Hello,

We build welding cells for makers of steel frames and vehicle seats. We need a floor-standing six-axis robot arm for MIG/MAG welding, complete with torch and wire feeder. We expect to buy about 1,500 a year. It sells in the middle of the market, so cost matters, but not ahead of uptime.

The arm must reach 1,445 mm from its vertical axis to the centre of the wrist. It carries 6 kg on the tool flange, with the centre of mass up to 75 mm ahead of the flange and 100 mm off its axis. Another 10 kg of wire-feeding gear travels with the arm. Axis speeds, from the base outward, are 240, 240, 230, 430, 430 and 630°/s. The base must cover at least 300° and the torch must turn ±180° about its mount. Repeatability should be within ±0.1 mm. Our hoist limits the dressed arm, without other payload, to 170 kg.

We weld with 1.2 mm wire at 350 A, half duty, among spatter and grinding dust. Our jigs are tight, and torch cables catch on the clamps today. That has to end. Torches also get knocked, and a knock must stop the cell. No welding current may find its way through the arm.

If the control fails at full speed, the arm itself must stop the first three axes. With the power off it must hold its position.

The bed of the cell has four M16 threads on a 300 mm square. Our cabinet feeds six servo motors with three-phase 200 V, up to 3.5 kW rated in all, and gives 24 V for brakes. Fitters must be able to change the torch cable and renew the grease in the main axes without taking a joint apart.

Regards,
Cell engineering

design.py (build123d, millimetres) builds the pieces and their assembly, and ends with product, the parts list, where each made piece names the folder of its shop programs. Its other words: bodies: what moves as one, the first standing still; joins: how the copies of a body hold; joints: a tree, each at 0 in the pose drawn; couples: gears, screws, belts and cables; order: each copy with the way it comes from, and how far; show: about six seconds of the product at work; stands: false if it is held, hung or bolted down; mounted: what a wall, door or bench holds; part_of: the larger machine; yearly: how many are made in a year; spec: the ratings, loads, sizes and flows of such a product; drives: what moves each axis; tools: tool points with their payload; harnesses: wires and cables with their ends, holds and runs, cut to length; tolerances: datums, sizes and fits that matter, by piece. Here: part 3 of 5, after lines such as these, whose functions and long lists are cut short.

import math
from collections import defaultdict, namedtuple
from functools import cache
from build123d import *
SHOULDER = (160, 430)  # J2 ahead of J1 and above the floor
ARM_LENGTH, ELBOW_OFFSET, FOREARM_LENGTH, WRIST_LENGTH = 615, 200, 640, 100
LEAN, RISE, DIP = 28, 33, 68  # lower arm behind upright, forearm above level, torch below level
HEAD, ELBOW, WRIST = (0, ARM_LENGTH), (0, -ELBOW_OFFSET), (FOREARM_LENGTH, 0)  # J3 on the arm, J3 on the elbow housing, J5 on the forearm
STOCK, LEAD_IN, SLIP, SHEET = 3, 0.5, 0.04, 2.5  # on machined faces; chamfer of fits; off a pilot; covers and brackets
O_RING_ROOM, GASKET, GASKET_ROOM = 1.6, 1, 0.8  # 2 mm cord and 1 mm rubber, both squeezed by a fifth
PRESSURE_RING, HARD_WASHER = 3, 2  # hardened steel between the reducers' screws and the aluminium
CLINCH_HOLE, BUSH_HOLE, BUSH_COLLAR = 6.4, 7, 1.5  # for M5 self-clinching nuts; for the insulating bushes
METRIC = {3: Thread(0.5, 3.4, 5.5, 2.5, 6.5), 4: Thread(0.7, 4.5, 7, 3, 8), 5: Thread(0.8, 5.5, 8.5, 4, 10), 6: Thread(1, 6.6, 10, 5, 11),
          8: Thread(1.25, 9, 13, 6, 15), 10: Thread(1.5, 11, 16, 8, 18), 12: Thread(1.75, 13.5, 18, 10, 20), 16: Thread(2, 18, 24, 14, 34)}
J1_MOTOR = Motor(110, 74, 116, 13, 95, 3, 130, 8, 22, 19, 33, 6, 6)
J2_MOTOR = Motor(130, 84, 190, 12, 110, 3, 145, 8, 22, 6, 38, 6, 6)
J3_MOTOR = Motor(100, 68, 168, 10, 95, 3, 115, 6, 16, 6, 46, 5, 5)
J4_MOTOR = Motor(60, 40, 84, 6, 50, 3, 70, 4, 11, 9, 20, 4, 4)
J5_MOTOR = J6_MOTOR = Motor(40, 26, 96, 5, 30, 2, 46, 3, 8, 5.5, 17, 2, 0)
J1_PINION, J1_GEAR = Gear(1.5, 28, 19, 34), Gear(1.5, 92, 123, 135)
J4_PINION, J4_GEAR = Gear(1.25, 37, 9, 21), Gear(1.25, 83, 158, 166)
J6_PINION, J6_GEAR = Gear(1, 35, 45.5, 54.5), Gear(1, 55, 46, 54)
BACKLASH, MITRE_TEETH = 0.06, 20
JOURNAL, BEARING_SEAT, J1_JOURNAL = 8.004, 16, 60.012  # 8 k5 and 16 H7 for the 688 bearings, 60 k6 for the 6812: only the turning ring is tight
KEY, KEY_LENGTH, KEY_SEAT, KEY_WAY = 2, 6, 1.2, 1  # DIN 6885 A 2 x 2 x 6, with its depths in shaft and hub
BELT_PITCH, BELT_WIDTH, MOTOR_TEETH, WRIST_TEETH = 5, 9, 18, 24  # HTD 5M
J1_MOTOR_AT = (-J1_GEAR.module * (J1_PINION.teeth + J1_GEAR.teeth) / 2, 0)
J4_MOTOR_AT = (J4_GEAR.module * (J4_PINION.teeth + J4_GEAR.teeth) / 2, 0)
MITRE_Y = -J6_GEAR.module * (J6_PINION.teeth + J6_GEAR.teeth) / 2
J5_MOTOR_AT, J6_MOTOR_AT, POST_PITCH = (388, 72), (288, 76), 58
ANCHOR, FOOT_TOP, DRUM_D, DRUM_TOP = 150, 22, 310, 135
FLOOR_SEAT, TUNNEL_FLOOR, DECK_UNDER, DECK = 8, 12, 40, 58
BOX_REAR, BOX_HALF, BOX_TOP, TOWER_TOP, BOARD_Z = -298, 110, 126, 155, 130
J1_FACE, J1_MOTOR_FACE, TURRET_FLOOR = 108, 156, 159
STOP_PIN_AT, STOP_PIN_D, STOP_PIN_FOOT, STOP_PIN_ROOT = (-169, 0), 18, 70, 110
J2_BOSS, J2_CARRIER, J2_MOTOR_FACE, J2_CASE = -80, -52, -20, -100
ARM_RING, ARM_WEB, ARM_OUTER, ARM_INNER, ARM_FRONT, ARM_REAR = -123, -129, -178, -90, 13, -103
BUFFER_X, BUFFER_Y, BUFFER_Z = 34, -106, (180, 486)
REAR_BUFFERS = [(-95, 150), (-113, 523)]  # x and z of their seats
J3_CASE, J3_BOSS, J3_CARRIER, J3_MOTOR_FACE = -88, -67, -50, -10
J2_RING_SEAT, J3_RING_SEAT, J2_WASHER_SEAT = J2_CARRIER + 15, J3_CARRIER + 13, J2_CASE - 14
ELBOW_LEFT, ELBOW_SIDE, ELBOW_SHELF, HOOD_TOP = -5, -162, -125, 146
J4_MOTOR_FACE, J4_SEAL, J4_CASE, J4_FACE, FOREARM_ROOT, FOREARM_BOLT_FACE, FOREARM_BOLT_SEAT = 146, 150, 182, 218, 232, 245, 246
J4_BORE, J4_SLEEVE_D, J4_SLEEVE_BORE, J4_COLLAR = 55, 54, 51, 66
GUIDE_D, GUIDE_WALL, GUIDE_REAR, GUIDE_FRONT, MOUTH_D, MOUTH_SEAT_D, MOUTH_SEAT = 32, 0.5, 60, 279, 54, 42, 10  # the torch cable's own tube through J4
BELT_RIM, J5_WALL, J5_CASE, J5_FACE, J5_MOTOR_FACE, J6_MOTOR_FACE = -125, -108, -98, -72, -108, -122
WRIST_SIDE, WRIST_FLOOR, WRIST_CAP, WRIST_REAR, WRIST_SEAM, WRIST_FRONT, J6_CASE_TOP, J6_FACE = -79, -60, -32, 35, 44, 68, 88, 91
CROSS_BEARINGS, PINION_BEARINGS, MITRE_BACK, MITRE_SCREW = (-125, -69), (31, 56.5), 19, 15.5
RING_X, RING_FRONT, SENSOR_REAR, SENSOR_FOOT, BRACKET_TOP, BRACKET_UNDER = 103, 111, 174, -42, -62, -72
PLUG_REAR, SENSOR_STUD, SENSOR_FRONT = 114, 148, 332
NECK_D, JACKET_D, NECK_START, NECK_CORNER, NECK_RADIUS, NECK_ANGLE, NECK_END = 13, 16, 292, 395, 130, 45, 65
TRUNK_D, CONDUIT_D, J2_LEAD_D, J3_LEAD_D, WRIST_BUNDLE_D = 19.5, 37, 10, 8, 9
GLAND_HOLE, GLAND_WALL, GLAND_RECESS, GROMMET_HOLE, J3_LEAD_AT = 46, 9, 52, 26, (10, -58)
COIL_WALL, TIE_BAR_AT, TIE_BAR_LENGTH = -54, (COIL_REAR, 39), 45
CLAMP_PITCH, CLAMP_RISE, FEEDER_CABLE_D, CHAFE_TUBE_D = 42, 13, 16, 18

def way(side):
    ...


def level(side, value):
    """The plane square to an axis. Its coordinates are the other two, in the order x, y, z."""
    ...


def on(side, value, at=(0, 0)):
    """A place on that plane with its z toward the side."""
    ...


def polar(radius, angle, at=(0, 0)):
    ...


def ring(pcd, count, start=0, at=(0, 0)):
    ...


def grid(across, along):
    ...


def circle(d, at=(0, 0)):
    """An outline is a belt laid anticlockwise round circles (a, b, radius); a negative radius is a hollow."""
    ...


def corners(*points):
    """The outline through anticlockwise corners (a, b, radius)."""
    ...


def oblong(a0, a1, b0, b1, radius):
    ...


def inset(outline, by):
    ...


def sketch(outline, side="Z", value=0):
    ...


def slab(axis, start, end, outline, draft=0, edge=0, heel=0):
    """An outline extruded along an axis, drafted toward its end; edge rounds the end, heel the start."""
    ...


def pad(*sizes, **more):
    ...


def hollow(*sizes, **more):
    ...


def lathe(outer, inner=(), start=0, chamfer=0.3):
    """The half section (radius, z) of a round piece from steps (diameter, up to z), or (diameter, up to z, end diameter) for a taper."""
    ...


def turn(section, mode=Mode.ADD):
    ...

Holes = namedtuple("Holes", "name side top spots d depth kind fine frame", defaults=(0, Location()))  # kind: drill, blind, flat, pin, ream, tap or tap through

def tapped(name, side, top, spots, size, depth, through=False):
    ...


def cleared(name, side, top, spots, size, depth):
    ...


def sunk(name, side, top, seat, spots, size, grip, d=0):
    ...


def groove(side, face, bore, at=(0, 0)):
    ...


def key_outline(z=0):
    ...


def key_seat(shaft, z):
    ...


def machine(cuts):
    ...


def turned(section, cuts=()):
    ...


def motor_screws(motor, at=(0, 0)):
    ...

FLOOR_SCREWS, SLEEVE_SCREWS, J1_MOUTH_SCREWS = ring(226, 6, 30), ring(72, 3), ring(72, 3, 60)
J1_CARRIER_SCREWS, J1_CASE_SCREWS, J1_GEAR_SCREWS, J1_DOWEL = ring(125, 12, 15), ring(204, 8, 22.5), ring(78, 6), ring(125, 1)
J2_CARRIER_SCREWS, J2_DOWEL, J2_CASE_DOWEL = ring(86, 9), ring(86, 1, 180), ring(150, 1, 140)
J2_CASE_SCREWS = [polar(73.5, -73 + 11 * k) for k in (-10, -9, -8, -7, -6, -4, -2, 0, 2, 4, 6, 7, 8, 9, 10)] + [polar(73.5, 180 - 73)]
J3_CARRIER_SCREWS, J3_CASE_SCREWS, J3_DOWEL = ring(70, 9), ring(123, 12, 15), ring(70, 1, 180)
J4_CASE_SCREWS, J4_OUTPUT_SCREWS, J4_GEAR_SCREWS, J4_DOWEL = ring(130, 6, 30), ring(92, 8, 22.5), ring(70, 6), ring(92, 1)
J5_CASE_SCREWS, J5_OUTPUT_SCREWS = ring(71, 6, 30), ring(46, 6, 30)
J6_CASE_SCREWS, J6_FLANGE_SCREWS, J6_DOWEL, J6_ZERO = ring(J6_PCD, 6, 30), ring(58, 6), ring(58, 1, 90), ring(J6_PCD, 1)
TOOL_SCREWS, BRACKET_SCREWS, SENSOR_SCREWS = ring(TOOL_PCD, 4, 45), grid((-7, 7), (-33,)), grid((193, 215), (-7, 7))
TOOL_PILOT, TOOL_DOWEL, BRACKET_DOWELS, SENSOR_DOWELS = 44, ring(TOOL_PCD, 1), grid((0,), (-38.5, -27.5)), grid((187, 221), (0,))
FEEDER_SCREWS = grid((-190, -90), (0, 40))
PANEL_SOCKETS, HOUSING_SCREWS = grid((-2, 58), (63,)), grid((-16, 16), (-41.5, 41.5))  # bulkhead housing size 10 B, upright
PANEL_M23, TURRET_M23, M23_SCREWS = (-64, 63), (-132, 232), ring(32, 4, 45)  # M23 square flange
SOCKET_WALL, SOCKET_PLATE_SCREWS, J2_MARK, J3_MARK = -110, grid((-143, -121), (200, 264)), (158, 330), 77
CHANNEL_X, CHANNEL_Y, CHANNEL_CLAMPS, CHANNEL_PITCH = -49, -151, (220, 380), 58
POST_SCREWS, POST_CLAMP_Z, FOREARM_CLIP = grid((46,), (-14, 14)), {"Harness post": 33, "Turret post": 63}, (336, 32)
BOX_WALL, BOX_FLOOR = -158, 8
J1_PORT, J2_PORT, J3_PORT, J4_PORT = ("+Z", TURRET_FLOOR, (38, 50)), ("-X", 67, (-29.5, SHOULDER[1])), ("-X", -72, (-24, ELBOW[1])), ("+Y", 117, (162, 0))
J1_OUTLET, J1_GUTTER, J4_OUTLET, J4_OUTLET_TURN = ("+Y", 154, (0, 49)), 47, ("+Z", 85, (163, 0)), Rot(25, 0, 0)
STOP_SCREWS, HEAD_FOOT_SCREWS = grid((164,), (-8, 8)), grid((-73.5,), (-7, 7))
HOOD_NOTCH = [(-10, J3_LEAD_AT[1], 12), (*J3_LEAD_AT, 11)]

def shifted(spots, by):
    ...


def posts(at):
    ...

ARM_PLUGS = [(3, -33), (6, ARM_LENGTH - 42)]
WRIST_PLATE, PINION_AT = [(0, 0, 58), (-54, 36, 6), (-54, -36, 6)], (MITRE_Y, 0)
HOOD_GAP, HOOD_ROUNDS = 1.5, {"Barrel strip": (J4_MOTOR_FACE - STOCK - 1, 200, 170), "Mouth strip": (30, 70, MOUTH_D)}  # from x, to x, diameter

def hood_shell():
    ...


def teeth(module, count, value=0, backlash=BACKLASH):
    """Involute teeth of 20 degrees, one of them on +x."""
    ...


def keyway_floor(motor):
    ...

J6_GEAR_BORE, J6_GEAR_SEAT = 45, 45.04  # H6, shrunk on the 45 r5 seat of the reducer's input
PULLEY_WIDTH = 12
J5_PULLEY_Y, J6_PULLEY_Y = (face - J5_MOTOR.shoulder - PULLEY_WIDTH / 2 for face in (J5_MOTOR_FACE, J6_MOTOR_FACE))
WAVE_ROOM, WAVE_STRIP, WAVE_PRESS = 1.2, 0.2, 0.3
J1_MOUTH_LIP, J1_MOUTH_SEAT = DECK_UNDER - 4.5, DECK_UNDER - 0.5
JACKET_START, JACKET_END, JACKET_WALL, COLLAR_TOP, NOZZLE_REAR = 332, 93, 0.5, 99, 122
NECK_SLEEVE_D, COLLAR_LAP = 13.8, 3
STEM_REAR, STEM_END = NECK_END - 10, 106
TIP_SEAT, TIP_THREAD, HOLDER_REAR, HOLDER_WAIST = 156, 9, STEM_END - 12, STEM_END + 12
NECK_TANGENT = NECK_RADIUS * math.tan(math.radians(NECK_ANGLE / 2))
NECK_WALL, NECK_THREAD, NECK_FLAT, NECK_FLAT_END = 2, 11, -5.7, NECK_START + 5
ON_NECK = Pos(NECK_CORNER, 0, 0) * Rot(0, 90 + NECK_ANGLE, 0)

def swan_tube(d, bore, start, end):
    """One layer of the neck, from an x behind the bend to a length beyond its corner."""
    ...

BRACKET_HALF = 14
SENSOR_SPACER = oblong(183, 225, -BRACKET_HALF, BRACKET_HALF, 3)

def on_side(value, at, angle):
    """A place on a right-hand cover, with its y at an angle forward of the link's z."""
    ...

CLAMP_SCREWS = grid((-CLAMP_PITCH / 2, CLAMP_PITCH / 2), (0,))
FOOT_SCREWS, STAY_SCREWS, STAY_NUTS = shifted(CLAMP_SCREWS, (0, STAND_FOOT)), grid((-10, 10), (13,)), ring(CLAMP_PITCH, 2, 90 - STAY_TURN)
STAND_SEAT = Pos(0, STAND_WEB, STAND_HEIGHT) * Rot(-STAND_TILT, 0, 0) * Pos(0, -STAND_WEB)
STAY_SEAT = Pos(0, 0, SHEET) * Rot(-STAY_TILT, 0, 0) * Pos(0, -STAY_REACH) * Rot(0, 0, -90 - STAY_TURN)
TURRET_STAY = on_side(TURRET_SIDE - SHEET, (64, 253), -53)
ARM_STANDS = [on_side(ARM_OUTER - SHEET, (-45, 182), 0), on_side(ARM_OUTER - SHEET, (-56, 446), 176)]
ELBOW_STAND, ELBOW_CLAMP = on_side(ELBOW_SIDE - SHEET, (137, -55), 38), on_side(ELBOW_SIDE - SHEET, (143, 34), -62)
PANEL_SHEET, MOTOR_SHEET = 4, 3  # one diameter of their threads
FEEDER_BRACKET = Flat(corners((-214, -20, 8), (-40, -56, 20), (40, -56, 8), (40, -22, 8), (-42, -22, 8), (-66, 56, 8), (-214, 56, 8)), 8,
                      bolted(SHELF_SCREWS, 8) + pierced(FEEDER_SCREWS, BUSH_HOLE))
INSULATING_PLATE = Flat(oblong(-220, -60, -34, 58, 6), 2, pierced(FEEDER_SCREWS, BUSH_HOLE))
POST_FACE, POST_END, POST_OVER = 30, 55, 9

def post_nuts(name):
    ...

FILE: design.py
# ---------------------------------------------------------------- bought: servo motors, with the flange on z = 0 and the shaft along +z
def motor_outline(motor):
    """A square with its corners relieved for the screws."""
    a, b = motor.side / 2, motor.flat / 2
    return corners(*[(*polar(math.hypot(x, y), math.degrees(math.atan2(y, x)) + 90 * k), r) for k in range(4)
                     for x, y, r in ((a, b, a / 20), (b, b, a / 8), (b, a, a / 20))])


def motor_breaks(motor):
    """Where the stator ends and where the brake ends."""
    return -round(0.76 * motor.length), -round(0.9 * motor.length)


def terminal_box(motor):
    """Height, half width and the z of the face with the two sockets."""
    return (20, 26, 26 - motor.length) if motor.side >= 100 else (11, 13, 24 - motor.length)


def make_stator(motor):
    half = motor.side / 2
    with BuildPart() as piece:
        pad("Z", -motor.flange, 0, oblong(-half, half, -half, half, half / 3 if half > 20 else 2))
        pad("Z", motor_breaks(motor)[0], -motor.flange, motor_outline(motor))
        turn(lathe([(motor.spigot - SLIP, motor.pilot)], start=-1, chamfer=LEAD_IN))
        turn(lathe([(half + 1, -motor.flange), (motor.shaft + 6.1, motor.pilot)], start=motor_breaks(motor)[0], chamfer=0), Mode.SUBTRACT)
        machine([cleared("", "+Z", 0, motor_screws(motor), motor.screw, motor.flange)])
    return piece.part


def make_brake(motor):
    with BuildPart() as piece:
        pad("Z", *motor_breaks(motor), motor_outline(motor), edge=motor.side / 200, heel=motor.side / 200)
        hollow("Z", *motor_breaks(motor), circle(motor.shaft + 0.1))
    return piece.part


def make_encoder(motor):
    height, half, face = terminal_box(motor)
    with BuildPart() as piece:
        pad("Z", motor_breaks(motor)[1], -motor.length, motor_outline(motor), edge=motor.side / 50)
        pad("Z", 2 - motor.length, face, oblong(motor.side / 2, motor.side / 2 + height, -half, half, 2))
        for at in ring(1.1 * motor.flat, 4, 45) if motor in (J2_MOTOR, J3_MOTOR) else []:  # screws of the end cap
            pad("Z", -motor.length, -motor.length - 2.5, circle(7, at), edge=1)
    return piece.part


def key_top(motor):
    return (motor.shaft + motor.key) / 2 - 0.5


def make_rotor(motor):
    rear, end = motor_breaks(motor)
    with BuildPart() as piece:
        turn(lathe([(motor.shaft, rear + 0.1), (motor.side / 2, -motor.flange - 0.1), (motor.shaft + 6, motor.shoulder), (motor.shaft - 0.02, motor.reach)],
                   start=end + 0.5))
        pad("X", 0, key_top(motor), oblong(-motor.key / 2, motor.key / 2, motor.shoulder + 1, motor.reach - 1, motor.key / 2 - 0.1))
        if motor.end_screw:
            machine([tapped("", "+Z", motor.reach, [(0, 0)], motor.end_screw, 16, True)])
    return piece.part


# ---------------------------------------------------------------- bought: reducers, with z along the joint's axis
Unit = namedtuple("Unit", "section cuts")


def mirrored(spots):
    return [(a, -b) for a, b in spots]


def taps(side, face, spots, size, depth):
    return tapped("", side, face, spots, size, depth, True)


def dowel(side, face, spots, d=8, depth=8):
    return Holes("", side, face, spots, d, depth, "flat")

REDUCERS = {
    "J1 carrier": Unit(lathe([(150 - SLIP, 70), (166, 110), (150, 120)], [(68, 111.9), (92, 120)], DECK),
                       [taps("-Z", DECK, J1_CARRIER_SCREWS, 8, 19), dowel("-Z", DECK, J1_DOWEL), groove("-Z", DECK, 106),
                        Holes("grease ways past the cranks", "-Z", DECK, ring(2 * J1_GUTTER, 3, 30), 7, 62, "drill")]),
    "J1 case": Unit(lathe([(182, J1_FACE - 22), (222, J1_FACE), (182 - 3 * SLIP, 113), (160, 118)], [(150.2, 69.9), (166.1, 110.1), (150.2, 118)], 64),
                    [cleared("", "+Z", J1_FACE, J1_CASE_SCREWS, 10, 22), groove("+Z", J1_FACE, 186)]),
    "J1 input": Unit(lathe([(67.9, 112), (90, J1_GEAR.z0)], [(54, 120), (60, J1_GEAR.z0)], DECK + 0.2), [taps("+Z", J1_GEAR.z0, J1_GEAR_SCREWS, 5, 11)]),
    "J2 carrier": Unit(lathe([(122, -66), (118 - SLIP, J2_CARRIER)], [(36, J2_CARRIER)], -104),
                       [taps("+Z", J2_CARRIER, J2_CARRIER_SCREWS, 10, 20), dowel("+Z", J2_CARRIER, J2_DOWEL), groove("+Z", J2_CARRIER, 106)]),
    "J2 case": Unit(lathe([(130 - SLIP, J2_CASE), (165, J2_CASE + 18), (134, -58)], [(26, -104.1), (122.1, -65.9), (118.2, -58)], J2_CASE - 10),
                    [taps("-Z", J2_CASE, mirrored(J2_CASE_SCREWS), 6, 18), dowel("-Z", J2_CASE, mirrored(J2_CASE_DOWEL)), groove("-Z", J2_CASE, 133)]),
    "J3 carrier": Unit(lathe([(90, -100), (98, -64), (94 - SLIP, J3_CARRIER)], [(28, J3_CARRIER)], -112),
                       [taps("+Z", J3_CARRIER, J3_CARRIER_SCREWS, 8, 17), dowel("+Z", J3_CARRIER, J3_DOWEL), groove("+Z", J3_CARRIER, 84)]),
    "J3 case": Unit(lathe([(106 - SLIP, J3_CASE), (133, J3_CASE + 14), (108, -56)], [(90.2, -100.1), (98.1, -63.9), (94.2, -56)], J3_CASE - 18),
                    [cleared("", "-Z", J3_CASE, J3_CASE_SCREWS, 5, 14), groove("-Z", J3_CASE, 110)]),
    "J4 output": Unit(lathe([(100, 184), (114, 196), (110, J4_FACE), (72 - SLIP, J4_FACE + 3)], [(65.1, 210.1), (J4_BORE, J4_FACE + 3)], 174.1),
                      [taps("+Z", J4_FACE, J4_OUTPUT_SCREWS, 6, 12), dowel("+Z", J4_FACE, J4_DOWEL), groove("+Z", J4_FACE, 76)]),
    "J4 case": Unit(lathe([(116 - SLIP, J4_CASE), (142, J4_CASE + 16)], [(80.1, 174), (100.2, 183.9), (114.1, 196.1), (110.2, J4_CASE + 16)], J4_CASE - 12),
                    [cleared("", "-Z", J4_CASE, J4_CASE_SCREWS, 6, 16), groove("-Z", J4_CASE, 117)]),
    "J4 input": Unit(lathe([(80, 174), (65, 210)], [(60, 169), (J4_BORE, 210)], J4_GEAR.z1), [taps("-Z", J4_GEAR.z1, J4_GEAR_SCREWS, 4, 8)]),
    "J5 output": Unit(lathe([(50, -95), (58, -87), (54, -83.5), (64 - SLIP, J5_FACE)], [(24.1, -75.9), (14, J5_FACE)], -97),
                      [taps("+Z", J5_FACE, J5_OUTPUT_SCREWS, 4, 10), groove("+Z", J5_FACE, 55)]),
    "J5 case": Unit(lathe([(60 - SLIP, J5_CASE), (80, J5_CASE + 14)], [(22.1, -98), (50.2, -95.1), (58.1, -86.9), (54.2, J5_CASE + 14)], J5_CASE - 9),
                    [taps("-Z", J5_CASE, J5_CASE_SCREWS, 4, 10)]),
    "J5 input": Unit(lathe([(21.98, J5_PULLEY_Y + PULLEY_WIDTH / 2), (24, -108), (22, -97.9), (24, -76)],
                           [(BEARING_SEAT, CROSS_BEARINGS[0] + 5 + WAVE_ROOM), (12, -76)], CROSS_BEARINGS[0]), [key_seat(22, J5_PULLEY_Y)]),
    "J6 output": Unit(lathe([(58, 72), (92, 84), (80, J6_CASE_TOP), (68 - SLIP, J6_FACE)],
                            [(52.1, 80.1), (41, J6_FACE - 3 - O_RING_ROOM), (45.4, J6_FACE - 3), (48, J6_FACE)], 61),
                      [taps("+Z", J6_FACE, J6_FLANGE_SCREWS, 4, 9), dowel("+Z", J6_FACE, J6_DOWEL, 4, 6)]),
    "J6 case": Unit(lathe([(66 - SLIP, WRIST_FRONT), (116, 76), (115, 76.5), (116, J6_CASE_TOP)], [(48.1, 60), (58.2, 71.9), (92.1, 84.1), (80.2, J6_CASE_TOP)], 57),
                    [*sunk("", "+Z", J6_CASE_TOP, J6_CASE_TOP - 5, J6_CASE_SCREWS, 4, 15), cleared("", "+Z", J6_CASE_TOP, J6_ZERO, 4, 20),
                     groove("-Z", WRIST_FRONT, 70)]),
    "J6 input": Unit(lathe([(J6_GEAR_SEAT, J6_GEAR.z1), (48, 60.1), (52, 80)], [(41, 80)], J6_GEAR.z0), []),
}


def make_reducer_part(name):
    return turned(*REDUCERS[name])


def make_input_gear(motor, d, length):
    """The keyed sun gear that is sold with a cycloidal reducer."""
    with BuildPart() as piece:
        turn(lathe([(d - 0.2, motor.reach + 8), (d - 12, length)],
                   [(motor.shaft, motor.reach + 1), (METRIC[motor.end_screw].clear, motor.reach + 12), (METRIC[motor.end_screw].sink, length)], motor.shoulder))
        hollow("Z", motor.shoulder, motor.reach, oblong(0, keyway_floor(motor), -motor.key / 2, motor.key / 2, 0))
    return piece.part


def make_mitre_gear():
    """Module 1, with the cone's apex at the origin. The pair is lapped to 0.05 of backlash; its teeth are drawn thinner"""
    with BuildPart() as piece:
        loft([teeth(z / 10, MITRE_TEETH, z, 0.03 * z) for z in (6, 11.5)], ruled=True)
        turn([(0, 7), (6.2, 7), (7.1, 6.4), (10.5, 9.5), (8.5, 11.5), (0, 11.5)], Mode.INTERSECT)
        turn(lathe([(16, MITRE_BACK - 0.5), (10.5, MITRE_BACK)], start=11, chamfer=0))
        hollow("Z", 0, 20, circle(8))
        hollow("Z", 0, 20, oblong(0, 4 + KEY_WAY, -KEY / 2, KEY / 2, 0))
        machine([taps("+X", 8, [(0, MITRE_SCREW)], 4, 6)])
    return piece.part


PULLEYS = {"Motor pulley": (MOTOR_TEETH, 8), "J5 pulley": (WRIST_TEETH, 22), "J6 pulley": (WRIST_TEETH, 8)}  # teeth, bore
GROOVE_DEPTH, GROOVE_RADIUS, GROOVE_FLANK, TOOTH_TIP = 2.16, 1.6, 6, 0.48  # HTD 5M, ISO 13050


def pulley_d(count):
    return round(count * BELT_PITCH / math.pi - 1.14, 2)


def pulley_screw(count, bore):
    return taps("+X", pulley_d(count) / 2, [(0, 0)], 4, (pulley_d(count) - bore) / 2)


def make_pulley(count, bore):
    """A stock pulley with two flanges, about its middle plane. The grooves flare, and the tips between them are rounded."""
    rim, half = pulley_d(count) / 2, PULLEY_WIDTH / 2
    root = rim - GROOVE_DEPTH + GROOVE_RADIUS
    flank = math.degrees((GROOVE_RADIUS + TOOTH_TIP) / math.cos(math.radians(GROOVE_FLANK)) / root)
    outline = [(*polar(r, 360 * k / count + a), radius) for k in range(count)
               for r, a, radius in ((rim - TOOTH_TIP, -flank, TOOTH_TIP), (root, 0, -GROOVE_RADIUS), (rim - TOOTH_TIP, flank, TOOTH_TIP))]
    with BuildPart() as piece:
        pad("Z", 1 - half, half - 1, outline)
        for side in (-1, 1):
            pad("Z", side * (half - 1), side * half, circle(round(2 * rim + 5)))
        hollow("Z", -half, half, circle(bore))
        hollow("Z", -half, half, oblong(0, bore / 2 + KEY_WAY, -KEY / 2, KEY / 2, 0))
        machine([pulley_screw(count, bore)])
    return piece.part


def make_belt(motor_at, motor_teeth):
    """Drawn as its back, without the teeth"""
    wheels = [(*motor_at, pulley_d(motor_teeth) / 2), (*WRIST, pulley_d(WRIST_TEETH) / 2)]
    with BuildPart() as piece:
        pad("Z", 0, BELT_WIDTH, inset(wheels, -1.7))
        hollow("Z", 0, BELT_WIDTH, wheels)
    return piece.part


# ---------------------------------------------------------------- bought: standard parts
def hexagon(flats):
    return [(*at, 0) for at in ring(flats / math.cos(math.pi / 6), 6)]


def make_screw(size, length):
    with BuildPart() as piece:
        turn(lathe([(size, 0), (METRIC[size].head, size)], start=-length, chamfer=size / 10))
        hollow("Z", size / 2, size, hexagon(METRIC[size].socket))
    return piece.part


def make_set_screw(size, length):
    with BuildPart() as piece:
        turn(lathe([(size, 0)], start=-length, chamfer=size / 10))
        hollow("Z", -0.4 * length, 0, hexagon(size / 2))
    return piece.part


def make_ring(bore, outside, width):
    """A washer, a lip seal or a sleeve."""
    return turned(lathe([(outside, width)], [(bore, width)], chamfer=0.2))


def make_race(bore, outside, width, inner):
    """One ring of a deep-groove bearing. The balls are a band on the inner ring"""
    land, track, play = bore + 0.32 * (outside - bore), bore + 0.7 * (outside - bore), 0 if inner else 0.1
    race = [(land + play, 0.3 * width - play / 2), (track + play, 0.7 * width + play / 2), (land + play, width)]
    return turned(lathe(race, [(bore, width)], chamfer=0.2) if inner else lathe([(outside, width)], race, chamfer=0.2))


def make_o_ring(bore):
    with BuildPart() as piece:
        Torus(bore / 2 + 1, 1)
    return piece.part


def make_wave_washer():
    """Three waves, drawn at its free height."""
    swing = (WAVE_ROOM + 2 * WAVE_PRESS - WAVE_STRIP) / 2
    with BuildPart() as piece:
        for wave in range(3):
            loft([Rot(0, 0, 120 * wave + angle) * Pos(0, 0, swing * math.cos(math.radians(3 * angle)))
                  * sketch(oblong(6.2, 7.8, -WAVE_STRIP / 2, WAVE_STRIP / 2, 0), "Y") for angle in range(0, 121, 10)], ruled=True)
    return piece.part


def make_clinch_nut():
    return turned(lathe([(CLINCH_HOLE, 0), (8.7, 2)], [(5, 2)], -0.9, 0))


def make_dowel(d, length):
    return turned(lathe([(d + 0.01, length)], chamfer=d / 10))


def make_diamond_pin(d, length, land):
    """Its shank is pressed in. Its head bears on two lands toward y, and is relieved toward x, where the spigot or the round dowel lies."""
    with BuildPart() as piece:
        turn(lathe([(d - 0.02, length)], start=length / 2 - 1, chamfer=d / 10))
        flanks = [(0.4 * d, 0, 0), (land / 2, d / 2, 0), (-land / 2, d / 2, 0)]
        add(slab("Z", length / 2, length, flanks + [(-x, -y, 0) for x, y, _ in flanks]), mode=Mode.INTERSECT)
        turn(lathe([(0.8 * d, d / 10, d + 0.02), (d + 0.02, length / 2)], chamfer=0))
    return piece.part


def make_key():
    return slab("X", 0, KEY, key_outline())


def make_buffer(height):
    with BuildPart() as piece:
        pad("Z", 0, height, circle(32), edge=3)
        pad("Z", -14, 0, circle(8))
    return piece.part


def make_breather():
    with BuildPart() as piece:
        pad("Z", 0, 6, hexagon(15))
        turn(lathe([(5, 6), (10, 9)], start=-6))
    return piece.part


def make_clamp(bore, rise, pitch=CLAMP_PITCH):
    """A cushioned clamp with two ears; the cable runs along y."""
    with BuildPart() as piece:
        pad("Z", 0, 3.5, [(-pitch / 2, 0, 6), (pitch / 2, 0, 6)])
        pad("Y", -8, 8, circle(bore + 4, (0, rise)))
        pad("Y", -5, 5, oblong(-bore / 2, bore / 2, 0, rise, 0))
        hollow("Y", -8, 8, circle(bore, (0, rise)))
        machine([cleared("", "+Z", 3.5, grid((-pitch / 2, pitch / 2), (0,)), 5, 3.5)])
    return piece.part


CLIP_EYE = (-12, 7.5)


def make_clip():
    with BuildPart() as piece:
        pad("Z", 0, 2, oblong(CLIP_EYE[0], 5, -5, 5, 2))
        pad("Y", -5, 5, circle(WRIST_BUNDLE_D + 3, CLIP_EYE))
        hollow("Y", -5, 5, circle(WRIST_BUNDLE_D, CLIP_EYE))
        machine([cleared("", "+Z", 2, [(0, 0)], 4, 2)])
    return piece.part


def make_tie_bar():
    with BuildPart() as piece:
        pad("Z", 0, TIE_BAR_LENGTH, hexagon(8))
        pad("Z", -8, 0, circle(5))
    return piece.part


def make_glide_tape():
    """It lines the wall of the trunk's room, but for the way in"""
    wall = [212 - 2 * (z + STOCK) * math.tan(math.radians(2)) for z in (9, 34)]
    with BuildPart() as piece:
        turn(lathe([(wall[0], 34, wall[1])], [(wall[0] - 1, 34, wall[1] - 1)], 9, 0))
        hollow("X", -120, -80, oblong(-28, 28, 0, DECK_UNDER, 0))
    return piece.part


def make_hood_strip(start, end, d):
    """Sponge rubber on an edge of the motor hood, where this rides over a round of the housing."""
    with BuildPart() as piece:
        add(hood_shell())
        add(slab("X", start, end, circle(d + 2 * HOOD_GAP)), mode=Mode.INTERSECT)
        hollow("X", start, end, circle(d - 1))
        hollow("Y", -30, ELBOW_LEFT + STOCK, oblong(0, 250, -150, 150, 0))
    return piece.part


def make_gland(hole, bore):
    """Its rubber is squeezed into the cast hole, and its lip springs out behind the wall."""
    return turned(lathe([(hole - 2, -GLAND_WALL, hole + 4), (hole + 2, 0)], [(bore, 0)], -GLAND_WALL - 3))


def make_j2_grommet():
    """A rubber cone that wedges in the thick wall of the column, with a lip behind it"""
    return turned(lathe([(GROMMET_HOLE - 2, -18, GROMMET_HOLE + 3), (GROMMET_HOLE - 1, 0, GROMMET_HOLE + 2)], [(J2_LEAD_D, 0)], -21))


def make_hood_grommet():
    """The hood's notch slides into its groove, and presses it on the flange."""
    with BuildPart() as piece:
        for start, end, over in ((51.5, 53.5, 3), (53.5, 59, 0.4), (59, 61, 3)):
            pad("X", start, end, inset(HOOD_NOTCH, -over))
        hollow("Y", -30, ELBOW_LEFT + STOCK, oblong(40, 70, -100, -40, 0))
        hollow("X", 40, 70, circle(J3_LEAD_D, J3_LEAD_AT))
    return piece.part


# Power: modules of 4 x 40 A for J2, 8 x 16 A for J1 and J3 and 12 x 10 A for the wrist, and the frame's earth. Signal: 42 x 10 A.
POWER_PINS = [(x, y) for y, x in grid((-23, -15), (-7, 7)) + grid((-4, 3), (-10.5, -3.5, 3.5, 10.5)) + grid((12, 17, 22), (-10.5, -3.5, 3.5, 10.5)) + [(29, 0)]]
POWER_ORDER, SIGNAL_PINS = ("J2", "J1", "J3", "J4", "J5", "J6"), [(x, y) for y, x in grid(range(-24, 25, 8), (-12.5, -7.5, -2.5, 2.5, 7.5, 12.5))]


def make_housing_socket(pins, male):
    """With its locking lever toward +x."""
    with BuildPart() as piece:
        pad("Y", -39, 39, [(0, 15, 5), (29, 24, 4)])
        hollow("Z", 0, 40, oblong(-10, 27, -36.5, 36.5, 0))
        pad("Z", 0, 4, oblong(-21.5, 21.5, -46.5, 46.5, 4))
        pad("Z", 4, 29, oblong(-21.5, 21.5, -36.5, 36.5, 5), edge=1)
        pad("Z", -10, 0, oblong(-17, 17, -32, 32, 2))
        hollow("Z", 12 if male else 20, 29, oblong(-18, 18, -33, 33, 3))
        extrude([sketch(circle(2.5, at), "Z", 12) for at in pins], 12, mode=Mode.ADD if male else Mode.SUBTRACT)
        machine(sunk("", "+Z", 30, 4, HOUSING_SCREWS, 4, 4, 7.4))
    return piece.part


def make_round_socket():
    with BuildPart() as piece:
        pad("Z", 0, 3, oblong(-14.5, 14.5, -14.5, 14.5, 3))
        turn(lathe([(19.6, 3), (21, 8), (23, 20)], start=-10))
        hollow("Z", 10, 20, circle(19))
        machine([cleared("", "+Z", 3, M23_SCREWS, 3, 3)])
    return piece.part


BOOT_NOSE, BOOT_WAY = (42, 0, 86), (0.7, -0.08, 0.71)


def make_plug_boot():
    with BuildPart() as piece:
        for origin, normal, radius in (((0, 0, 8), (0, 0, 1), 24), ((1, 0, 28), (0.2, 0, 1), 26), ((14, 0, 54), (0.55, 0, 0.83), 22),
                                       (BOOT_NOSE, BOOT_WAY, 13)):
            with BuildSketch(Plane(origin, Vector(0, 1, 0).cross(Vector(normal)), normal)):
                Circle(radius)
        loft()
        hollow("Z", 7, 20, circle(23))
    return piece.part


WIRE_Z, FEEDER_FOOT, FEEDER_FLOOR = -22, ELBOW_SHELF + FEEDER_BRACKET.thickness + INSULATING_PLATE.thickness, -98
FEEDER_MID, ROLL_D, ROLL_OFFSET, ROLL_RISE, KNOB_OFFSET, KNOB_D, DRIVE_FACE = -136, 31, 28, 16, 63, 17, 8
FEED_MOTOR_AT, GUARD_FACE, GUARD_SHEET, GUARD_SCREWS = (FEEDER_MID, -52), -24, 3, grid((FEEDER_MID - 55, FEEDER_MID + 55), (-106,))
# Each end of the torch cable sits on a hexagon, which takes its twist
FEEDER_STUD, FEEDER_OUTLET, PLUG_THREAD, PLUG_KEY, PLUG_FLATS = -48, -36, 16, 5, 12
GAS_FLUTES, GAS_FLUTE_D = ring(6, 4), 2.5  # round the liner, in the feeder's stud and both ends of the cable
SWITCH_SOCKET = (SENSOR_REAR - 6, 0, 23)  # of the shock sensor's lead
FEEDER_SOCKET, FEEDER_SWITCH_SOCKET = Pos(-56, 76, 33) * Rot(0, -6, 0), Pos(-92, 24, 14) * Rot(0, -35, 0)
FEEDER_TAPS, FEEDER_AXIS = taps("-Z", FEEDER_FOOT, FEEDER_SCREWS, 5, 12), on("+X", 0, (0, WIRE_Z))


def make_feeder_base():
    with BuildPart() as piece:
        pad("Z", FEEDER_FOOT, FEEDER_FLOOR, oblong(-220, -64, GUARD_FACE, 56, 6), edge=2)
        for at in GUARD_SCREWS:
            pad("Y", GUARD_FACE, GUARD_FACE - GUARD_SHEET, circle(4, at))
            pad("Y", GUARD_FACE - GUARD_SHEET, GUARD_FACE - GUARD_SHEET - 3, circle(8, at), edge=1.5)
        machine([FEEDER_TAPS])
    return piece.part


def make_feeder_body():
    """The drive plate on its foot, with the gear case and the box of the gas valve and terminals behind it."""
    half = [(70, FEEDER_FLOOR, 0), (70, -88, 3), (52, -76, 10), (52, -56, 10), (70, -44, 5), (70, -8, 5), (12, -8, 8), (8, 24, 6)]
    with BuildPart() as piece:
        pad("Y", DRIVE_FACE, 18, corners(*[(FEEDER_MID + side * x, z, r) for side in (1, -1) for x, z, r in half[::side]]))
        pad("Z", FEEDER_FLOOR, -90, oblong(FEEDER_MID - 68, FEEDER_MID + 68, 12, 54, 5), edge=2)
        pad("Y", 18, 56, [(*FEED_MOTOR_AT, 45), *[(FEEDER_MID + side * ROLL_OFFSET, WIRE_Z - ROLL_RISE, 27) for side in (1, -1)]], edge=5)
        pad("Y", 44, 96, oblong(-88, -34, -52, 20, 8), edge=4, heel=4)
        pad("Y", 16, 32, oblong(-98, -76, -30, 2, 5), edge=2)
        add([FEEDER_SOCKET * slab("Z", -20, 0, circle(26)), FEEDER_SWITCH_SOCKET * slab("Z", -20, 0, circle(11))])
        for z, d in ((-62, 10), (-34, 9)):  # stud of the welding cable and nipple of the gas hose
            pad("X", -170, -206, [(34 + y, z + b, 0) for y, b, _ in hexagon(17)])
            pad("X", -206, -226, circle(d, (34, z)), edge=1)
    return piece.part


def make_feeder_rolls():
    """Four rolls, and the wire's inlet, centre guide and outlet."""
    wire = (0, WIRE_Z)
    with BuildPart() as piece:
        pad("X", -200, -86, circle(6, wire))
        pad("Y", DRIVE_FACE, -6, oblong(FEEDER_MID - 8, FEEDER_MID + 8, WIRE_Z - 12, WIRE_Z + 5, 2))
        for side in (-1, 1):
            x, post = FEEDER_MID + side * ROLL_OFFSET, FEEDER_MID + side * KNOB_OFFSET
            for z in (WIRE_Z - ROLL_RISE, WIRE_Z + ROLL_RISE):
                pad("Y", DRIVE_FACE, -7, circle(ROLL_D, (x, z)), edge=1)
            pad("Y", -7, -16, circle(18, (x, WIRE_Z - ROLL_RISE)), edge=2)  # thumb nut of the driven roll
            machine([Holes("", "-Y", -16, ring(21, 8, 0, (x, WIRE_Z - ROLL_RISE)), 5, 9, "flat")])
            pad("Y", DRIVE_FACE, -13, oblong(post - 8, post + 8, WIRE_Z - 16, WIRE_Z + 13, 2))
        pad("X", -200, -232, circle(20, wire), edge=2)
        pad("X", -86, FEEDER_STUD - PLUG_THREAD, circle(15, wire))
        pad("X", -76, FEEDER_STUD - PLUG_KEY, circle(16, wire))
        pad("X", -76, FEEDER_STUD, [(y, z + WIRE_Z, 0) for y, z, _ in hexagon(PLUG_FLATS)])
        hollow("Y", DRIVE_FACE, 20, oblong(-208, -190, -40, 0, 0))
        hollow("X", -232, FEEDER_STUD, circle(2, wire))
        machine([Holes("gas from the valve", "+X", FEEDER_STUD, shifted(GAS_FLUTES, wire), GAS_FLUTE_D, 25, "flat")])
    return piece.part


def make_feeder_arms():
    """Two pressure arms on one hinge post, each held down on its roll by an eye bolt with a fluted knob."""
    axle, knob = (ROLL_OFFSET, WIRE_Z + ROLL_RISE), (KNOB_OFFSET, -2)
    with BuildPart() as piece:
        pad("Y", DRIVE_FACE, -12, corners((0, -15, 0), (50, -15, 3), (52, -3, 2), (72, -3, 2), (72, 4, 2), (51, 4, 3), (43, 15, 15), (13, 15, 15), (0, 4, 0)))
        hollow("Y", DRIVE_FACE, -7, circle(ROLL_D + 3, axle))
        pad("Y", -12, -16, circle(10, axle), edge=1)
        pad("Z", WIRE_Z + 13, 4, circle(5, knob))
        add(Pos(*knob) * turned(lathe([(11, 10), (KNOB_D, 46)], start=4, chamfer=1.5)))
        machine([Holes("", "+Z", 46, ring(KNOB_D + 1, 12, 0, knob), 3, 16, "flat")])
        mirror(about=Plane.YZ)
        pad("Y", DRIVE_FACE, -14, oblong(-7, 7, -12, 24, 6))
        for z in (4, 17):
            pad("Y", -14, -19, circle(8.5, (0, z)), edge=1)
            hollow("Y", -19, -16, [(x, z + b, 0) for x, b, _ in hexagon(4)])
    return Pos(FEEDER_MID, 0, 0) * piece.part


def make_feeder_guard():
    """A flat clear pane before the rolls."""
    with BuildPart() as piece:
        pad("Y", GUARD_FACE, GUARD_FACE - GUARD_SHEET, oblong(FEEDER_MID - 80, FEEDER_MID + 80, FEEDER_FOOT + 1, 14, 4))
        machine([Holes("", "+Y", GUARD_FACE, GUARD_SCREWS, 4, GUARD_SHEET, "drill")])
    return piece.part


def make_feeder_motor():
    return turned(lathe([(86, 70), (74, 132), (56, 150)], start=56, chamfer=3))


def cable_end(grip, start):
    """An end of the torch cable, with its contact face on z = 0: crimp sleeve, neck, and a collar with a hexagon socket."""
    with BuildPart() as piece:
        turn(lathe([*grip, (16, 0), (20, PLUG_KEY - 0.5)], [(4, PLUG_KEY - 0.5)], start, 0.5))
        hollow("Z", 0, PLUG_KEY, hexagon(PLUG_FLATS + 0.06))
        machine([Holes("gas flutes", "+Z", 0, GAS_FLUTES, GAS_FLUTE_D, -start, "drill")])
    return piece.part


def make_feeder_plug():
    return cable_end([(20, -4)], FEEDER_STUD - FEEDER_OUTLET)


def make_torch_plug():
    return cable_end([(27, PLUG_REAR - SENSOR_STUD + 10), (32, -6)], PLUG_REAR - SENSOR_STUD)


def make_coupling_nut():
    with BuildPart() as piece:
        turn(lathe([(26, PLUG_THREAD - 1)], [(16.2, 0), (20.2, PLUG_KEY), (16, PLUG_THREAD - 1)], -3))
        machine([Holes("", "+Z", PLUG_THREAD, ring(28, 12), 4, PLUG_THREAD, "flat")])
    return piece.part


# Only the sensor's core is live. The pinch screw shuts the slit nose, the insulating sleeve and the core's collet on the neck
COLLET, PINCH_AT, PINCH_HALF, SEAL_X = (304, 321), (314, 18), 9, 300
SENSOR_TAPS, NOSE_TAP = taps("-Z", SENSOR_FOOT, SENSOR_SCREWS, 5, 12), taps("+Z", PINCH_HALF, [PINCH_AT], 5, PINCH_HALF - 0.75)


def make_sensor_body():
    with BuildPart() as piece:
        pad("X", 232, SENSOR_REAR, circle(52), edge=3)
        for at in ring(48, 4, 45):
            pad("X", 228, SENSOR_REAR + 2, circle(11, at), edge=1)
        pad("Z", 18, 26.5, oblong(SENSOR_REAR + 4, 226, -15, 15, 2))  # cover of the switch
        for at in grid((184, 221), (-11, 11)):
            pad("Z", 26.5, 28.5, circle(5.5, at), edge=1.5)
        pad("X", SWITCH_SOCKET[0], SENSOR_REAR + 6, circle(9, SWITCH_SOCKET[1:]))
        pad("Z", SENSOR_FOOT, -18, SENSOR_SPACER)
        for at in grid((190, 218), (SENSOR_FOOT + 4,)):
            pad("Y", -BRACKET_HALF, -BRACKET_HALF - 2.5, circle(6.5, at), edge=1.5)
        for side in (-1, 1):
            hollow("Y", side * BRACKET_HALF, side * (BRACKET_HALF - 3), oblong(190, 218, -33, -25, 1.5))
        hollow("X", SENSOR_REAR, 232, circle(23))
        machine([SENSOR_TAPS, dowel("-Z", SENSOR_FOOT, SENSOR_DOWELS, 4, 7)])
    return piece.part


def make_sensor_boot():
    with BuildPart() as piece:
        profile = corners((26, 228, 0), (33, 228, 2), (33, 256, 3), (28, 263, 3), (31.5, 270, 3), (31, 292, 5), (22, 298, 2), (15, 298, 0), (15, 232, 0),
                          (26, 232, 0))
        revolve(sketch(profile, "Y"), Axis.Z)
        for angle in (135, 315):  # seams of its mould
            add(Rot(0, 0, angle) * Pos(0.3, 0, 0) * slab("Y", -0.3, 0.3, profile))
        pad("Y", -30, BRACKET_TOP + 1, circle(12, (0, 236)), edge=2)  # bumper toward the bracket
    return piece.part


def make_sensor_nose():
    with BuildPart() as piece:
        with Locations(on("+X", 0)):
            add(turned(lathe([(30, 298), (35, 316), (34, 316.5), (35, 326), (39, SENSOR_FRONT)], start=232, chamfer=0.8)))
        pad("Z", -PINCH_HALF, PINCH_HALF, oblong(PINCH_AT[0] - 7, PINCH_AT[0] + 7, 0, PINCH_AT[1] + 6, 3))
        for at in ring(32, 3, 90):  # screws of the front ring
            pad("X", SENSOR_FRONT, SENSOR_FRONT + 2, circle(5, at), edge=1)
        hollow("X", 232, SENSOR_FRONT, circle(23))
        hollow("Z", -0.75, 0.75, oblong(COLLET[0], SENSOR_FRONT, 0, 30, 0))
        hollow("X", COLLET[0], COLLET[0] + 1, oblong(0, 30, -30, 30, 0))
        machine([NOSE_TAP, *sunk("", "-Z", -20, -PINCH_HALF, [PINCH_AT], 5, PINCH_HALF)])
    return piece.part


def make_sensor_sleeve():
    return turned(lathe([(23, SENSOR_FRONT), (25, SENSOR_FRONT + 6)], [(19, COLLET[1]), (14.5, JACKET_START - 0.5), (JACKET_D + 0.05, SENSOR_FRONT + 6)],
                        SENSOR_REAR - 2))


def make_sensor_core():
    with BuildPart() as piece:
        pad("Z", SENSOR_STUD, SENSOR_STUD + PLUG_KEY, hexagon(PLUG_FLATS))
        hollow("Z", SENSOR_STUD, SENSOR_STUD + PLUG_KEY, circle(10.5))
        turn(lathe([(11, SENSOR_STUD + PLUG_KEY), (16, SENSOR_STUD + PLUG_THREAD), (19, COLLET[1])],
                   [(10, SENSOR_STUD + 0.8), (8, NECK_START), (NECK_D + 0.05, SEAL_X - 1), (15.4, SEAL_X + 1), (NECK_D + 0.05, COLLET[0]), (NECK_D, COLLET[1])],
                   SENSOR_STUD, 0))
        pad("Z", NECK_START, NECK_FLAT_END - 0.5, oblong(-5, 5, -7, NECK_FLAT - 0.03, 0))
        hollow("Z", *COLLET, oblong(-15, 15, -0.4, 0.4, 0))
    return piece.part


def make_sensor_seal():
    with BuildPart() as piece:
        with Locations((0, 0, SEAL_X)):
            Torus(NECK_D / 2 + 0.6, 0.75)
    return piece.part


# The nozzle's insulator is a wearing part: a brass nut and a brass shell, moulded together by a heat-proof core.
INSULATOR = {"shell": lathe([(21, NOZZLE_REAR), (18, 132)], [(18.6, HOLDER_WAIST + 2), (15.6, 132)], COLLAR_TOP, 0),
             "core": lathe([(18.6, HOLDER_WAIST + 2), (15.6, 133)], [(14.6, STEM_END + 1), (16.4, HOLDER_WAIST), (14.2, HOLDER_WAIST + 1), (13.4, 133)],
                           COLLAR_TOP, 0),
             "nut": lathe([(16.4, HOLDER_WAIST)], [(14, HOLDER_WAIST)], STEM_END + 1, 0)}


def make_insulator(part):
    return turned(INSULATOR[part])


def make_contact_tip():
    rear = TIP_SEAT - TIP_THREAD
    return turned(lathe([(6, TIP_SEAT), (8, 182), (8, 192, 5)], [(2.6, rear + 2, 1.3), (1.3, 192)], rear))


def make_neck_sleeve():
    return swan_tube(NECK_SLEEVE_D, NECK_D, COLLET[1] + 0.5, NECK_END)


def make_neck_liner():
    """Leads the wire from the torch cable's liner to the contact tip. The gas flows round it, past the flats of its collar"""
    with BuildPart() as piece:
        add(swan_tube(3.2, 1.6, SENSOR_STUD, TIP_SEAT - TIP_THREAD))
        with BuildSketch(level("X", SENSOR_STUD)):
            Circle(4.95)
            Rectangle(10, 4, mode=Mode.INTERSECT)
        extrude(amount=0.8)
        hollow("X", SENSOR_STUD, SENSOR_STUD + 2.5, circle(2.8), draft=15)  # funnel
    return piece.part


# ---------------------------------------------------------------- where each copy sits, in the order of assembly
FLOOR = Location()
ON_ARM = Pos(SHOULDER[0], 0, SHOULDER[1]) * Rot(0, -LEAN, 0)
ON_FOREARM = ON_ARM * Pos(0, 0, ARM_LENGTH) * Rot(0, LEAN - RISE, 0) * Pos(0, 0, ELBOW_OFFSET)
ON_WRIST = ON_FOREARM * Pos(FOREARM_LENGTH, 0, 0) * Rot(0, RISE + DIP, 0)
J2_FIXED, J2_AXIS = on("+Y", 0, SHOULDER), ON_ARM * on("+Y", 0)
J3_FIXED, J3_AXIS = ON_ARM * on("+Y", 0, HEAD), ON_FOREARM * on("+Y", 0, ELBOW)
J4_AXIS, J5_FIXED, J5_AXIS, J6_AXIS = ON_FOREARM * on("+X", 0), ON_FOREARM * on("+Y", 0, WRIST), ON_WRIST * on("+Y", 0), ON_WRIST * on("+X", 0)
PINION_AXIS = ON_WRIST * on("+X", 0, PINION_AT)
MOTORS = {  # size, place, the body that carries it, watts, N m, grams
    "J1": (J1_MOTOR, on("-Z", J1_MOTOR_FACE, J1_MOTOR_AT) * Rot(0, 0, -90), "turret", 750, 2.4, 5400),
    "J2": (J2_MOTOR, on("-Y", J2_MOTOR_FACE, SHOULDER) * Rot(0, 0, -90), "turret", 1200, 5.7, 7600),
    "J3": (J3_MOTOR, ON_FOREARM * on("-Y", J3_MOTOR_FACE, ELBOW) * Rot(0, 0, 90), "elbow", 750, 2.4, 4600),
    "J4": (J4_MOTOR, ON_FOREARM * on("+X", J4_MOTOR_FACE, J4_MOTOR_AT) * Rot(0, 0, -90), "elbow", 200, 0.64, 1300),
    "J5": (J5_MOTOR, ON_FOREARM * on("-Y", J5_MOTOR_FACE, J5_MOTOR_AT) * Rot(0, 0, 180), "forearm", 100, 0.32, 650),
    "J6": (J6_MOTOR, ON_FOREARM * on("-Y", J6_MOTOR_FACE, J6_MOTOR_AT), "forearm", 100, 0.32, 650),
}
BASE_POST, TURRET_POST = Plane((BOX_WALL, 0, BOX_FLOOR), (0, 0, 1), (-1, 0, 0)).location, Pos(0, 0, TURRET_FLOOR)
BASE_CLAMP, POST_CLAMP = (place * on("-X", POST_FACE, (0, z)) for place, z in zip((BASE_POST, TURRET_POST), POST_CLAMP_Z.values()))

CONDUIT_CLAMPS = [ON_ARM * on("-Y", CHANNEL_Y + 2, (CHANNEL_X, z)) for z in CHANNEL_CLAMPS]
CLIP = ON_FOREARM * on_side(-66, FOREARM_CLIP, 40)
HOSE_CLAMPS = [TURRET_STAY * STAY_SEAT, *[ON_ARM * place * STAND_SEAT for place in ARM_STANDS], ON_FOREARM * ELBOW_STAND * STAND_SEAT]
PANEL_FACE = BOX_REAR - GASKET_ROOM - PANEL_SHEET
POWER_INLET, SIGNAL_SOCKET, FEEDER_INLET = (on("-X", PANEL_FACE, at) * Rot(0, 0, 180 * (at[0] < 0)) for at in (*PANEL_SOCKETS, PANEL_M23))
TURRET_SOCKET = on("-Y", SOCKET_WALL - MOTOR_SHEET, TURRET_M23)

PLACES, BODIES, PRESSED = defaultdict(list), defaultdict(list), []


def point(frame, *at):
    return [round(v, 3) for v in (frame * Pos(*at)).position]


def toward(frame, side):
    return [round(v, 6) for v in (frame * Pos(way(side) if isinstance(side, str) else Vector(side).normalized())).position - frame.position]


def up(frame, z, angle=0):
    return frame * Pos(0, 0, z) * Rot(0, 0, angle)


def fit(piece, body, *places):
    """Notes copies of a piece, and gives their names."""
    names = [f"{piece}-{len(PLACES[piece]) + k + 1}" for k in range(len(places))]
    PLACES[piece] += places
    BODIES[body] += names
    return names


def step(names, frame, side="+Z", travel=40):
    return {"put": names, "from": toward(frame, side), "travel": travel}


def put(piece, body, place, side="+Z", travel=40):
    return step(fit(piece, body, place), place, side, travel)


def screws(size, length, body, frame, side, seat, spots=((0, 0),)):
    return step(fit(f"Screw M{size}x{length}", body, *[frame * on(side, seat, at) for at in spots]), frame, side, length + 4)


def insulated_screws(length, body, frame, side, seat, spots):
    bushes = fit("Insulating bush", body, *[frame * on(side, seat, at) for at in spots])
    return [step(bushes, frame, side, 12), screws(5, length, body, frame, side, seat + BUSH_COLLAR * sum(way(side)), spots)]


def set_screw(length, body, frame, key, z=0):
    return put(f"Set screw M4x{length}", body, frame * on("+X", key + length, (0, z)), travel=16)


def key(body, frame, shaft, z=0):
    return put("Key", body, frame * Pos(shaft / 2 - KEY_SEAT, 0, z), "+X", 10)


def keyed(piece, body, place, shaft, screw_length, z=0):
    """A hub on its key, with a set screw that takes the key's play."""
    return [key(body, place, shaft, z), put(piece, body, place, "-Z"), set_screw(screw_length, body, place, shaft / 2 - KEY_SEAT + KEY, z)]


def dowels(piece, body, tight_in, frame, side, start, spots):
    names = fit(piece, body, *[frame * on(side, start, at) for at in spots])
    PRESSED.extend((name, tight_in + "-1") for name in names)
    return step(names, frame, side)


def diamond_pin(body, tight_in, frame, side, start, at, centre=(0, 0), piece="Diamond pin"):
    """It clocks a joint that a spigot or a round dowel at the centre locates."""
    seat = Plane(on(side, start, at))
    names = fit(piece, body, frame * Plane(seat.origin, on(side, start, centre).position - seat.origin, seat.z_dir).location)
    PRESSED.append((*names, tight_in + "-1"))
    return step(names, frame, side)


def group(name, steps, frame, side="+Z", travel=80):
    return [{"group": name, "steps": [{"put": steps[0]["put"]}, *steps[1:]]}, step(["@" + name], frame, side, travel)]


def bearing(name, inner, outer, place, side="+Z", travel=40):
    return step(fit(name + " inner", inner, place) + fit(name + " outer", outer, place), place, side, travel)


def o_ring(bore, body, frame, face, side):
    return put(f"O-ring {bore}", body, up(frame, face - O_RING_ROOM / 2 * sum(way(side))), side, 30)


def motor(axis):
    _, place, body, *_ = MOTORS[axis]
    return step([name for part in ("stator", "brake", "encoder")
                 for name in fit(f"{axis} {part}", body, place)] + fit(axis + " rotor", axis + " rotor", place), place)


def spigot_ring(axis, bore):
    size, place, body, *_ = MOTORS[axis]
    return o_ring(bore, body, place, size.pilot, "-Z")


def flanged_motor(axis, on_shaft, screw_length, travel):
    """The motor takes its gear on the bench, and goes in with it."""
    size, place, body, *_ = MOTORS[axis]
    return [*group(axis + " motor", [motor(axis), *on_shaft], place, "-Z", travel),
            screws(size.screw, screw_length, body, place, "-Z", -size.flange, motor_screws(size)) | {"travel": size.length + 20}]


def pinion(axis, gear, washer, screw_length):
    size, place, *_ = MOTORS[axis]
    body = axis + " rotor"
    return [put(axis + " pinion", body, place), put(axis + " end washer", body, up(place, gear.z1)),
            screws(size.end_screw, screw_length, body, place, "+Z", gear.z1 + washer)]


def input_gear(axis):
    size, place, *_ = MOTORS[axis]
    return [put(axis + " input", axis + " rotor", place, travel=50), screws(size.end_screw, 25, axis + " rotor", place, "+Z", size.reach + 12) | {"travel": 80}]


def belt_motor(axis, piece):
    size, place, body, *_ = MOTORS[axis]
    pulley = up(place, size.shoulder + PULLEY_WIDTH / 2)
    steps = [motor(axis), put("Motor plate", body, place), screws(3, 8, body, place, "-Z", -size.flange, motor_screws(size)),
             put(piece, axis + " rotor", pulley), set_screw(6, axis + " rotor", pulley, key_top(size))]
    return [*group(axis + " motor", steps, place, travel=160), screws(4, 10, body, place, "+Z", MOTOR_SHEET, posts((0, 0)))]


def clinched(piece, body, place, side, face, spots):
    """A piece of sheet, and the nuts that are pressed into its far face."""
    sheet, nuts = fit(piece, body, place), fit("Clinch nut", body, *[place * on(side, face, at) for at in spots])
    PRESSED.extend((nut, *sheet) for nut in nuts)
    return [{"put": sheet}, step(nuts, place, side, 6)]


def cover(piece, body, frame, face, spots, nuts):
    return [*group(piece.lower(), clinched(piece, body, frame * on("-Y", face), "-Z", 0, nuts), frame, "-Y", 40),
            screws(5, 12, body, frame, "-Y", face - SHEET, spots)]


def harness_post(piece, body, place, clamp, clamp_place):
    return [*clinched(piece, body, place, "+X", POST_FACE + SHEET, post_nuts(piece)), *screwed(clamp, body, clamp_place, 5, 8, 3.5, CLAMP_SCREWS)]


def clamp_stand(name, piece, body, place, seat=STAND_SEAT, feet=FOOT_SCREWS):
    sheet, nuts = fit(piece, body, place), fit("Clinch nut", body, *[place * seat * on("-Z", -SHEET, at) for at in CLAMP_SCREWS])
    PRESSED.extend((nut, *sheet) for nut in nuts)
    return [*group(name, [{"put": sheet}, step(nuts, place * seat, "-Z", 6)], place, travel=40), screws(5, 8, body, place, "+Z", SHEET, feet)]


def screwed(piece, body, place, size, length, seat, spots=((0, 0),), travel=40):
    return [put(piece, body, place, travel=travel), screws(size, length, body, place, "+Z", seat, spots)]


J1_INPUT, J4_INPUT = up(FLOOR, 0, 180 / J1_GEAR.teeth), up(J4_AXIS, 0, 90 / J4_GEAR.teeth)
CROSS_SHAFT = up(J5_AXIS, 0, 180 / MITRE_TEETH)
CROSS_MITRE = up(CROSS_SHAFT, MITRE_Y) * Rot(180, 0, 0)
TORCH_TIP = ON_WRIST * ON_NECK
ROUND_THE_BEND = {"at": point(ON_WRIST, NECK_CORNER - NECK_TANGENT, 0, -NECK_RADIUS), "axis": toward(ON_WRIST, "+Y"), "angle": NECK_ANGLE + 11}

# The screws of gears, reducers, motors and links are class 12.9. They and the set screws go in with thread-locking adhesive.
# The joint faces of the wrist head, the motor hood and the belt cover take flange sealant.
ORDER = [
    {"put": fit("Base", "base", FLOOR)},
    put("Stop pin", "base", Pos(*STOP_PIN_AT), travel=70), put("Stop sleeve", "base", Pos(*STOP_PIN_AT, STOP_PIN_ROOT)),
    diamond_pin("base", "Base", FLOOR, "+Z", DECK - 8, *J1_DOWEL),
    *group("J1 reducer", [
        {"put": fit("J1 carrier", "base", FLOOR) + fit("J1 case", "turret", FLOOR) + fit("J1 input", "J1 input", J1_INPUT)},
        put("J1 gear", "J1 input", J1_INPUT), screws(5, 16, "J1 input", J1_INPUT, "+Z", J1_GEAR.z0 + 6.5, J1_GEAR_SCREWS),
        bearing("Bearing 6812", "J1 input", "turret", up(FLOOR, 138)),
        o_ring(186, "turret", FLOOR, J1_FACE, "+Z"), o_ring(106, "base", FLOOR, DECK, "-Z"),
        *group("turret", [put("Turret", "turret", FLOOR), put("J1 seal", "turret", up(FLOOR, J1_MOTOR_FACE - 7), "-Z", 60),
                          put("Stop block", "turret", FLOOR, "-Z"), screws(6, 25, "turret", FLOOR, "-Z", DRUM_TOP + 9, STOP_SCREWS)], FLOOR, travel=60),
        screws(10, 40, "turret", FLOOR, "-Z", J1_FACE - 22, J1_CASE_SCREWS)], FLOOR, travel=110),
    screws(8, 25, "base", FLOOR, "-Z", DECK - 9, J1_CARRIER_SCREWS),
    o_ring(52, "base", FLOOR, DECK_UNDER + 8, "-Z"), put("J1 sleeve", "base", FLOOR, "-Z", 170),
    screws(4, 10, "base", FLOOR, "-Z", DECK_UNDER + 4, SLEEVE_SCREWS),
    put("J1 mouth", "base", FLOOR, "-Z"), screws(4, 8, "base", FLOOR, "-Z", J1_MOUTH_SEAT, J1_MOUTH_SCREWS), put("Glide tape", "base", FLOOR, "-Z"),
    put("Grease plug", "turret", on(*J1_PORT)), put("Grease plug", "base", on(*J1_OUTLET)),
    spigot_ring("J1", 90), *flanged_motor("J1", pinion("J1", J1_PINION, 2.5, 16), 25, 170),
    # shoulder
    *group("J2 reducer", [{"put": fit("J2 carrier", "turret", J2_FIXED) + fit("J2 case", "arm", J2_AXIS)}, o_ring(106, "turret", J2_FIXED, J2_CARRIER, "+Z"),
                          o_ring(133, "arm", J2_AXIS, J2_CASE, "-Z"), diamond_pin("turret", "J2 carrier", J2_FIXED, "+Z", J2_CARRIER - 8, *J2_DOWEL),
                          diamond_pin("arm", "J2 case", ON_ARM, "-Y", J2_CASE + 8, *J2_CASE_DOWEL)], FLOOR, "-Y"),
    *screwed("J2 pressure ring", "turret", up(J2_FIXED, J2_RING_SEAT), 10, 35, PRESSURE_RING, J2_CARRIER_SCREWS, 90),
    spigot_ring("J2", 106), *flanged_motor("J2", input_gear("J2"), 25, 180), put("Grease plug", "turret", on(*J2_PORT)),
    put("Lower arm", "arm", ON_ARM, "-Y", 50),
    step(fit("Hard washer", "arm", *[ON_ARM * on("-Y", J2_WASHER_SEAT, at) for at in J2_CASE_SCREWS]), ON_ARM, "-Y"),
    screws(6, 30, "arm", ON_ARM, "-Y", J2_WASHER_SEAT - HARD_WASHER, J2_CASE_SCREWS),
    step(fit("Grease plug", "arm", *[ON_ARM * on("-Y", ARM_WEB - 3, at) for at in ARM_PLUGS]), ON_ARM, "-Y"),
    step(fit("Buffer", "arm", *[ON_ARM * on("+X", BUFFER_X, (BUFFER_Y, z)) for z in BUFFER_Z]), ON_ARM, "+X"),
    *[put("Buffer", "arm", ON_ARM * on("-X", x, (BUFFER_Y, z))) for x, z in REAR_BUFFERS],
    # elbow
    *group("J3 reducer", [{"put": fit("J3 carrier", "elbow", J3_AXIS) + fit("J3 case", "arm", J3_FIXED)}, o_ring(84, "elbow", J3_AXIS, J3_CARRIER, "+Z"),
                          o_ring(110, "arm", J3_FIXED, J3_CASE, "-Z"),
                          diamond_pin("elbow", "J3 carrier", J3_AXIS, "+Z", J3_CARRIER - 8, *J3_DOWEL)], J3_FIXED),
    screws(5, 25, "arm", J3_FIXED, "+Z", J3_CASE + 14, J3_CASE_SCREWS),
    put("Elbow housing", "elbow", ON_FOREARM, "+Y"),
    *screwed("J3 pressure ring", "elbow", up(J3_AXIS, J3_RING_SEAT), 8, 30, PRESSURE_RING, J3_CARRIER_SCREWS),
    spigot_ring("J3", 90), *flanged_motor("J3", input_gear("J3"), 20, 120),
    *[put("Grease plug", "elbow", ON_FOREARM * place) for place in (on(*J3_PORT), on(*J4_PORT), J4_OUTLET_TURN * on(*J4_OUTLET))],
    put("Tie bar", "elbow", ON_FOREARM * on("+Y", COIL_WALL, TIE_BAR_AT)), put("Guide mouth", "elbow", ON_FOREARM * on("-X", GUIDE_REAR)),
    put("J4 seal", "elbow", up(J4_AXIS, J4_SEAL), travel=80),
    *group("J4 reducer", [
        {"put": fit("J4 case", "elbow", J4_AXIS) + fit("J4 output", "forearm", J4_AXIS) + fit("J4 input", "J4 input", J4_INPUT)},
        put("J4 gear", "J4 input", J4_INPUT, "-Z"), screws(4, 10, "J4 input", J4_INPUT, "-Z", J4_GEAR.z0 + 4.5, J4_GEAR_SCREWS),
        o_ring(117, "elbow", J4_AXIS, J4_CASE, "-Z"), o_ring(76, "forearm", J4_AXIS, J4_FACE, "+Z")], J4_AXIS),
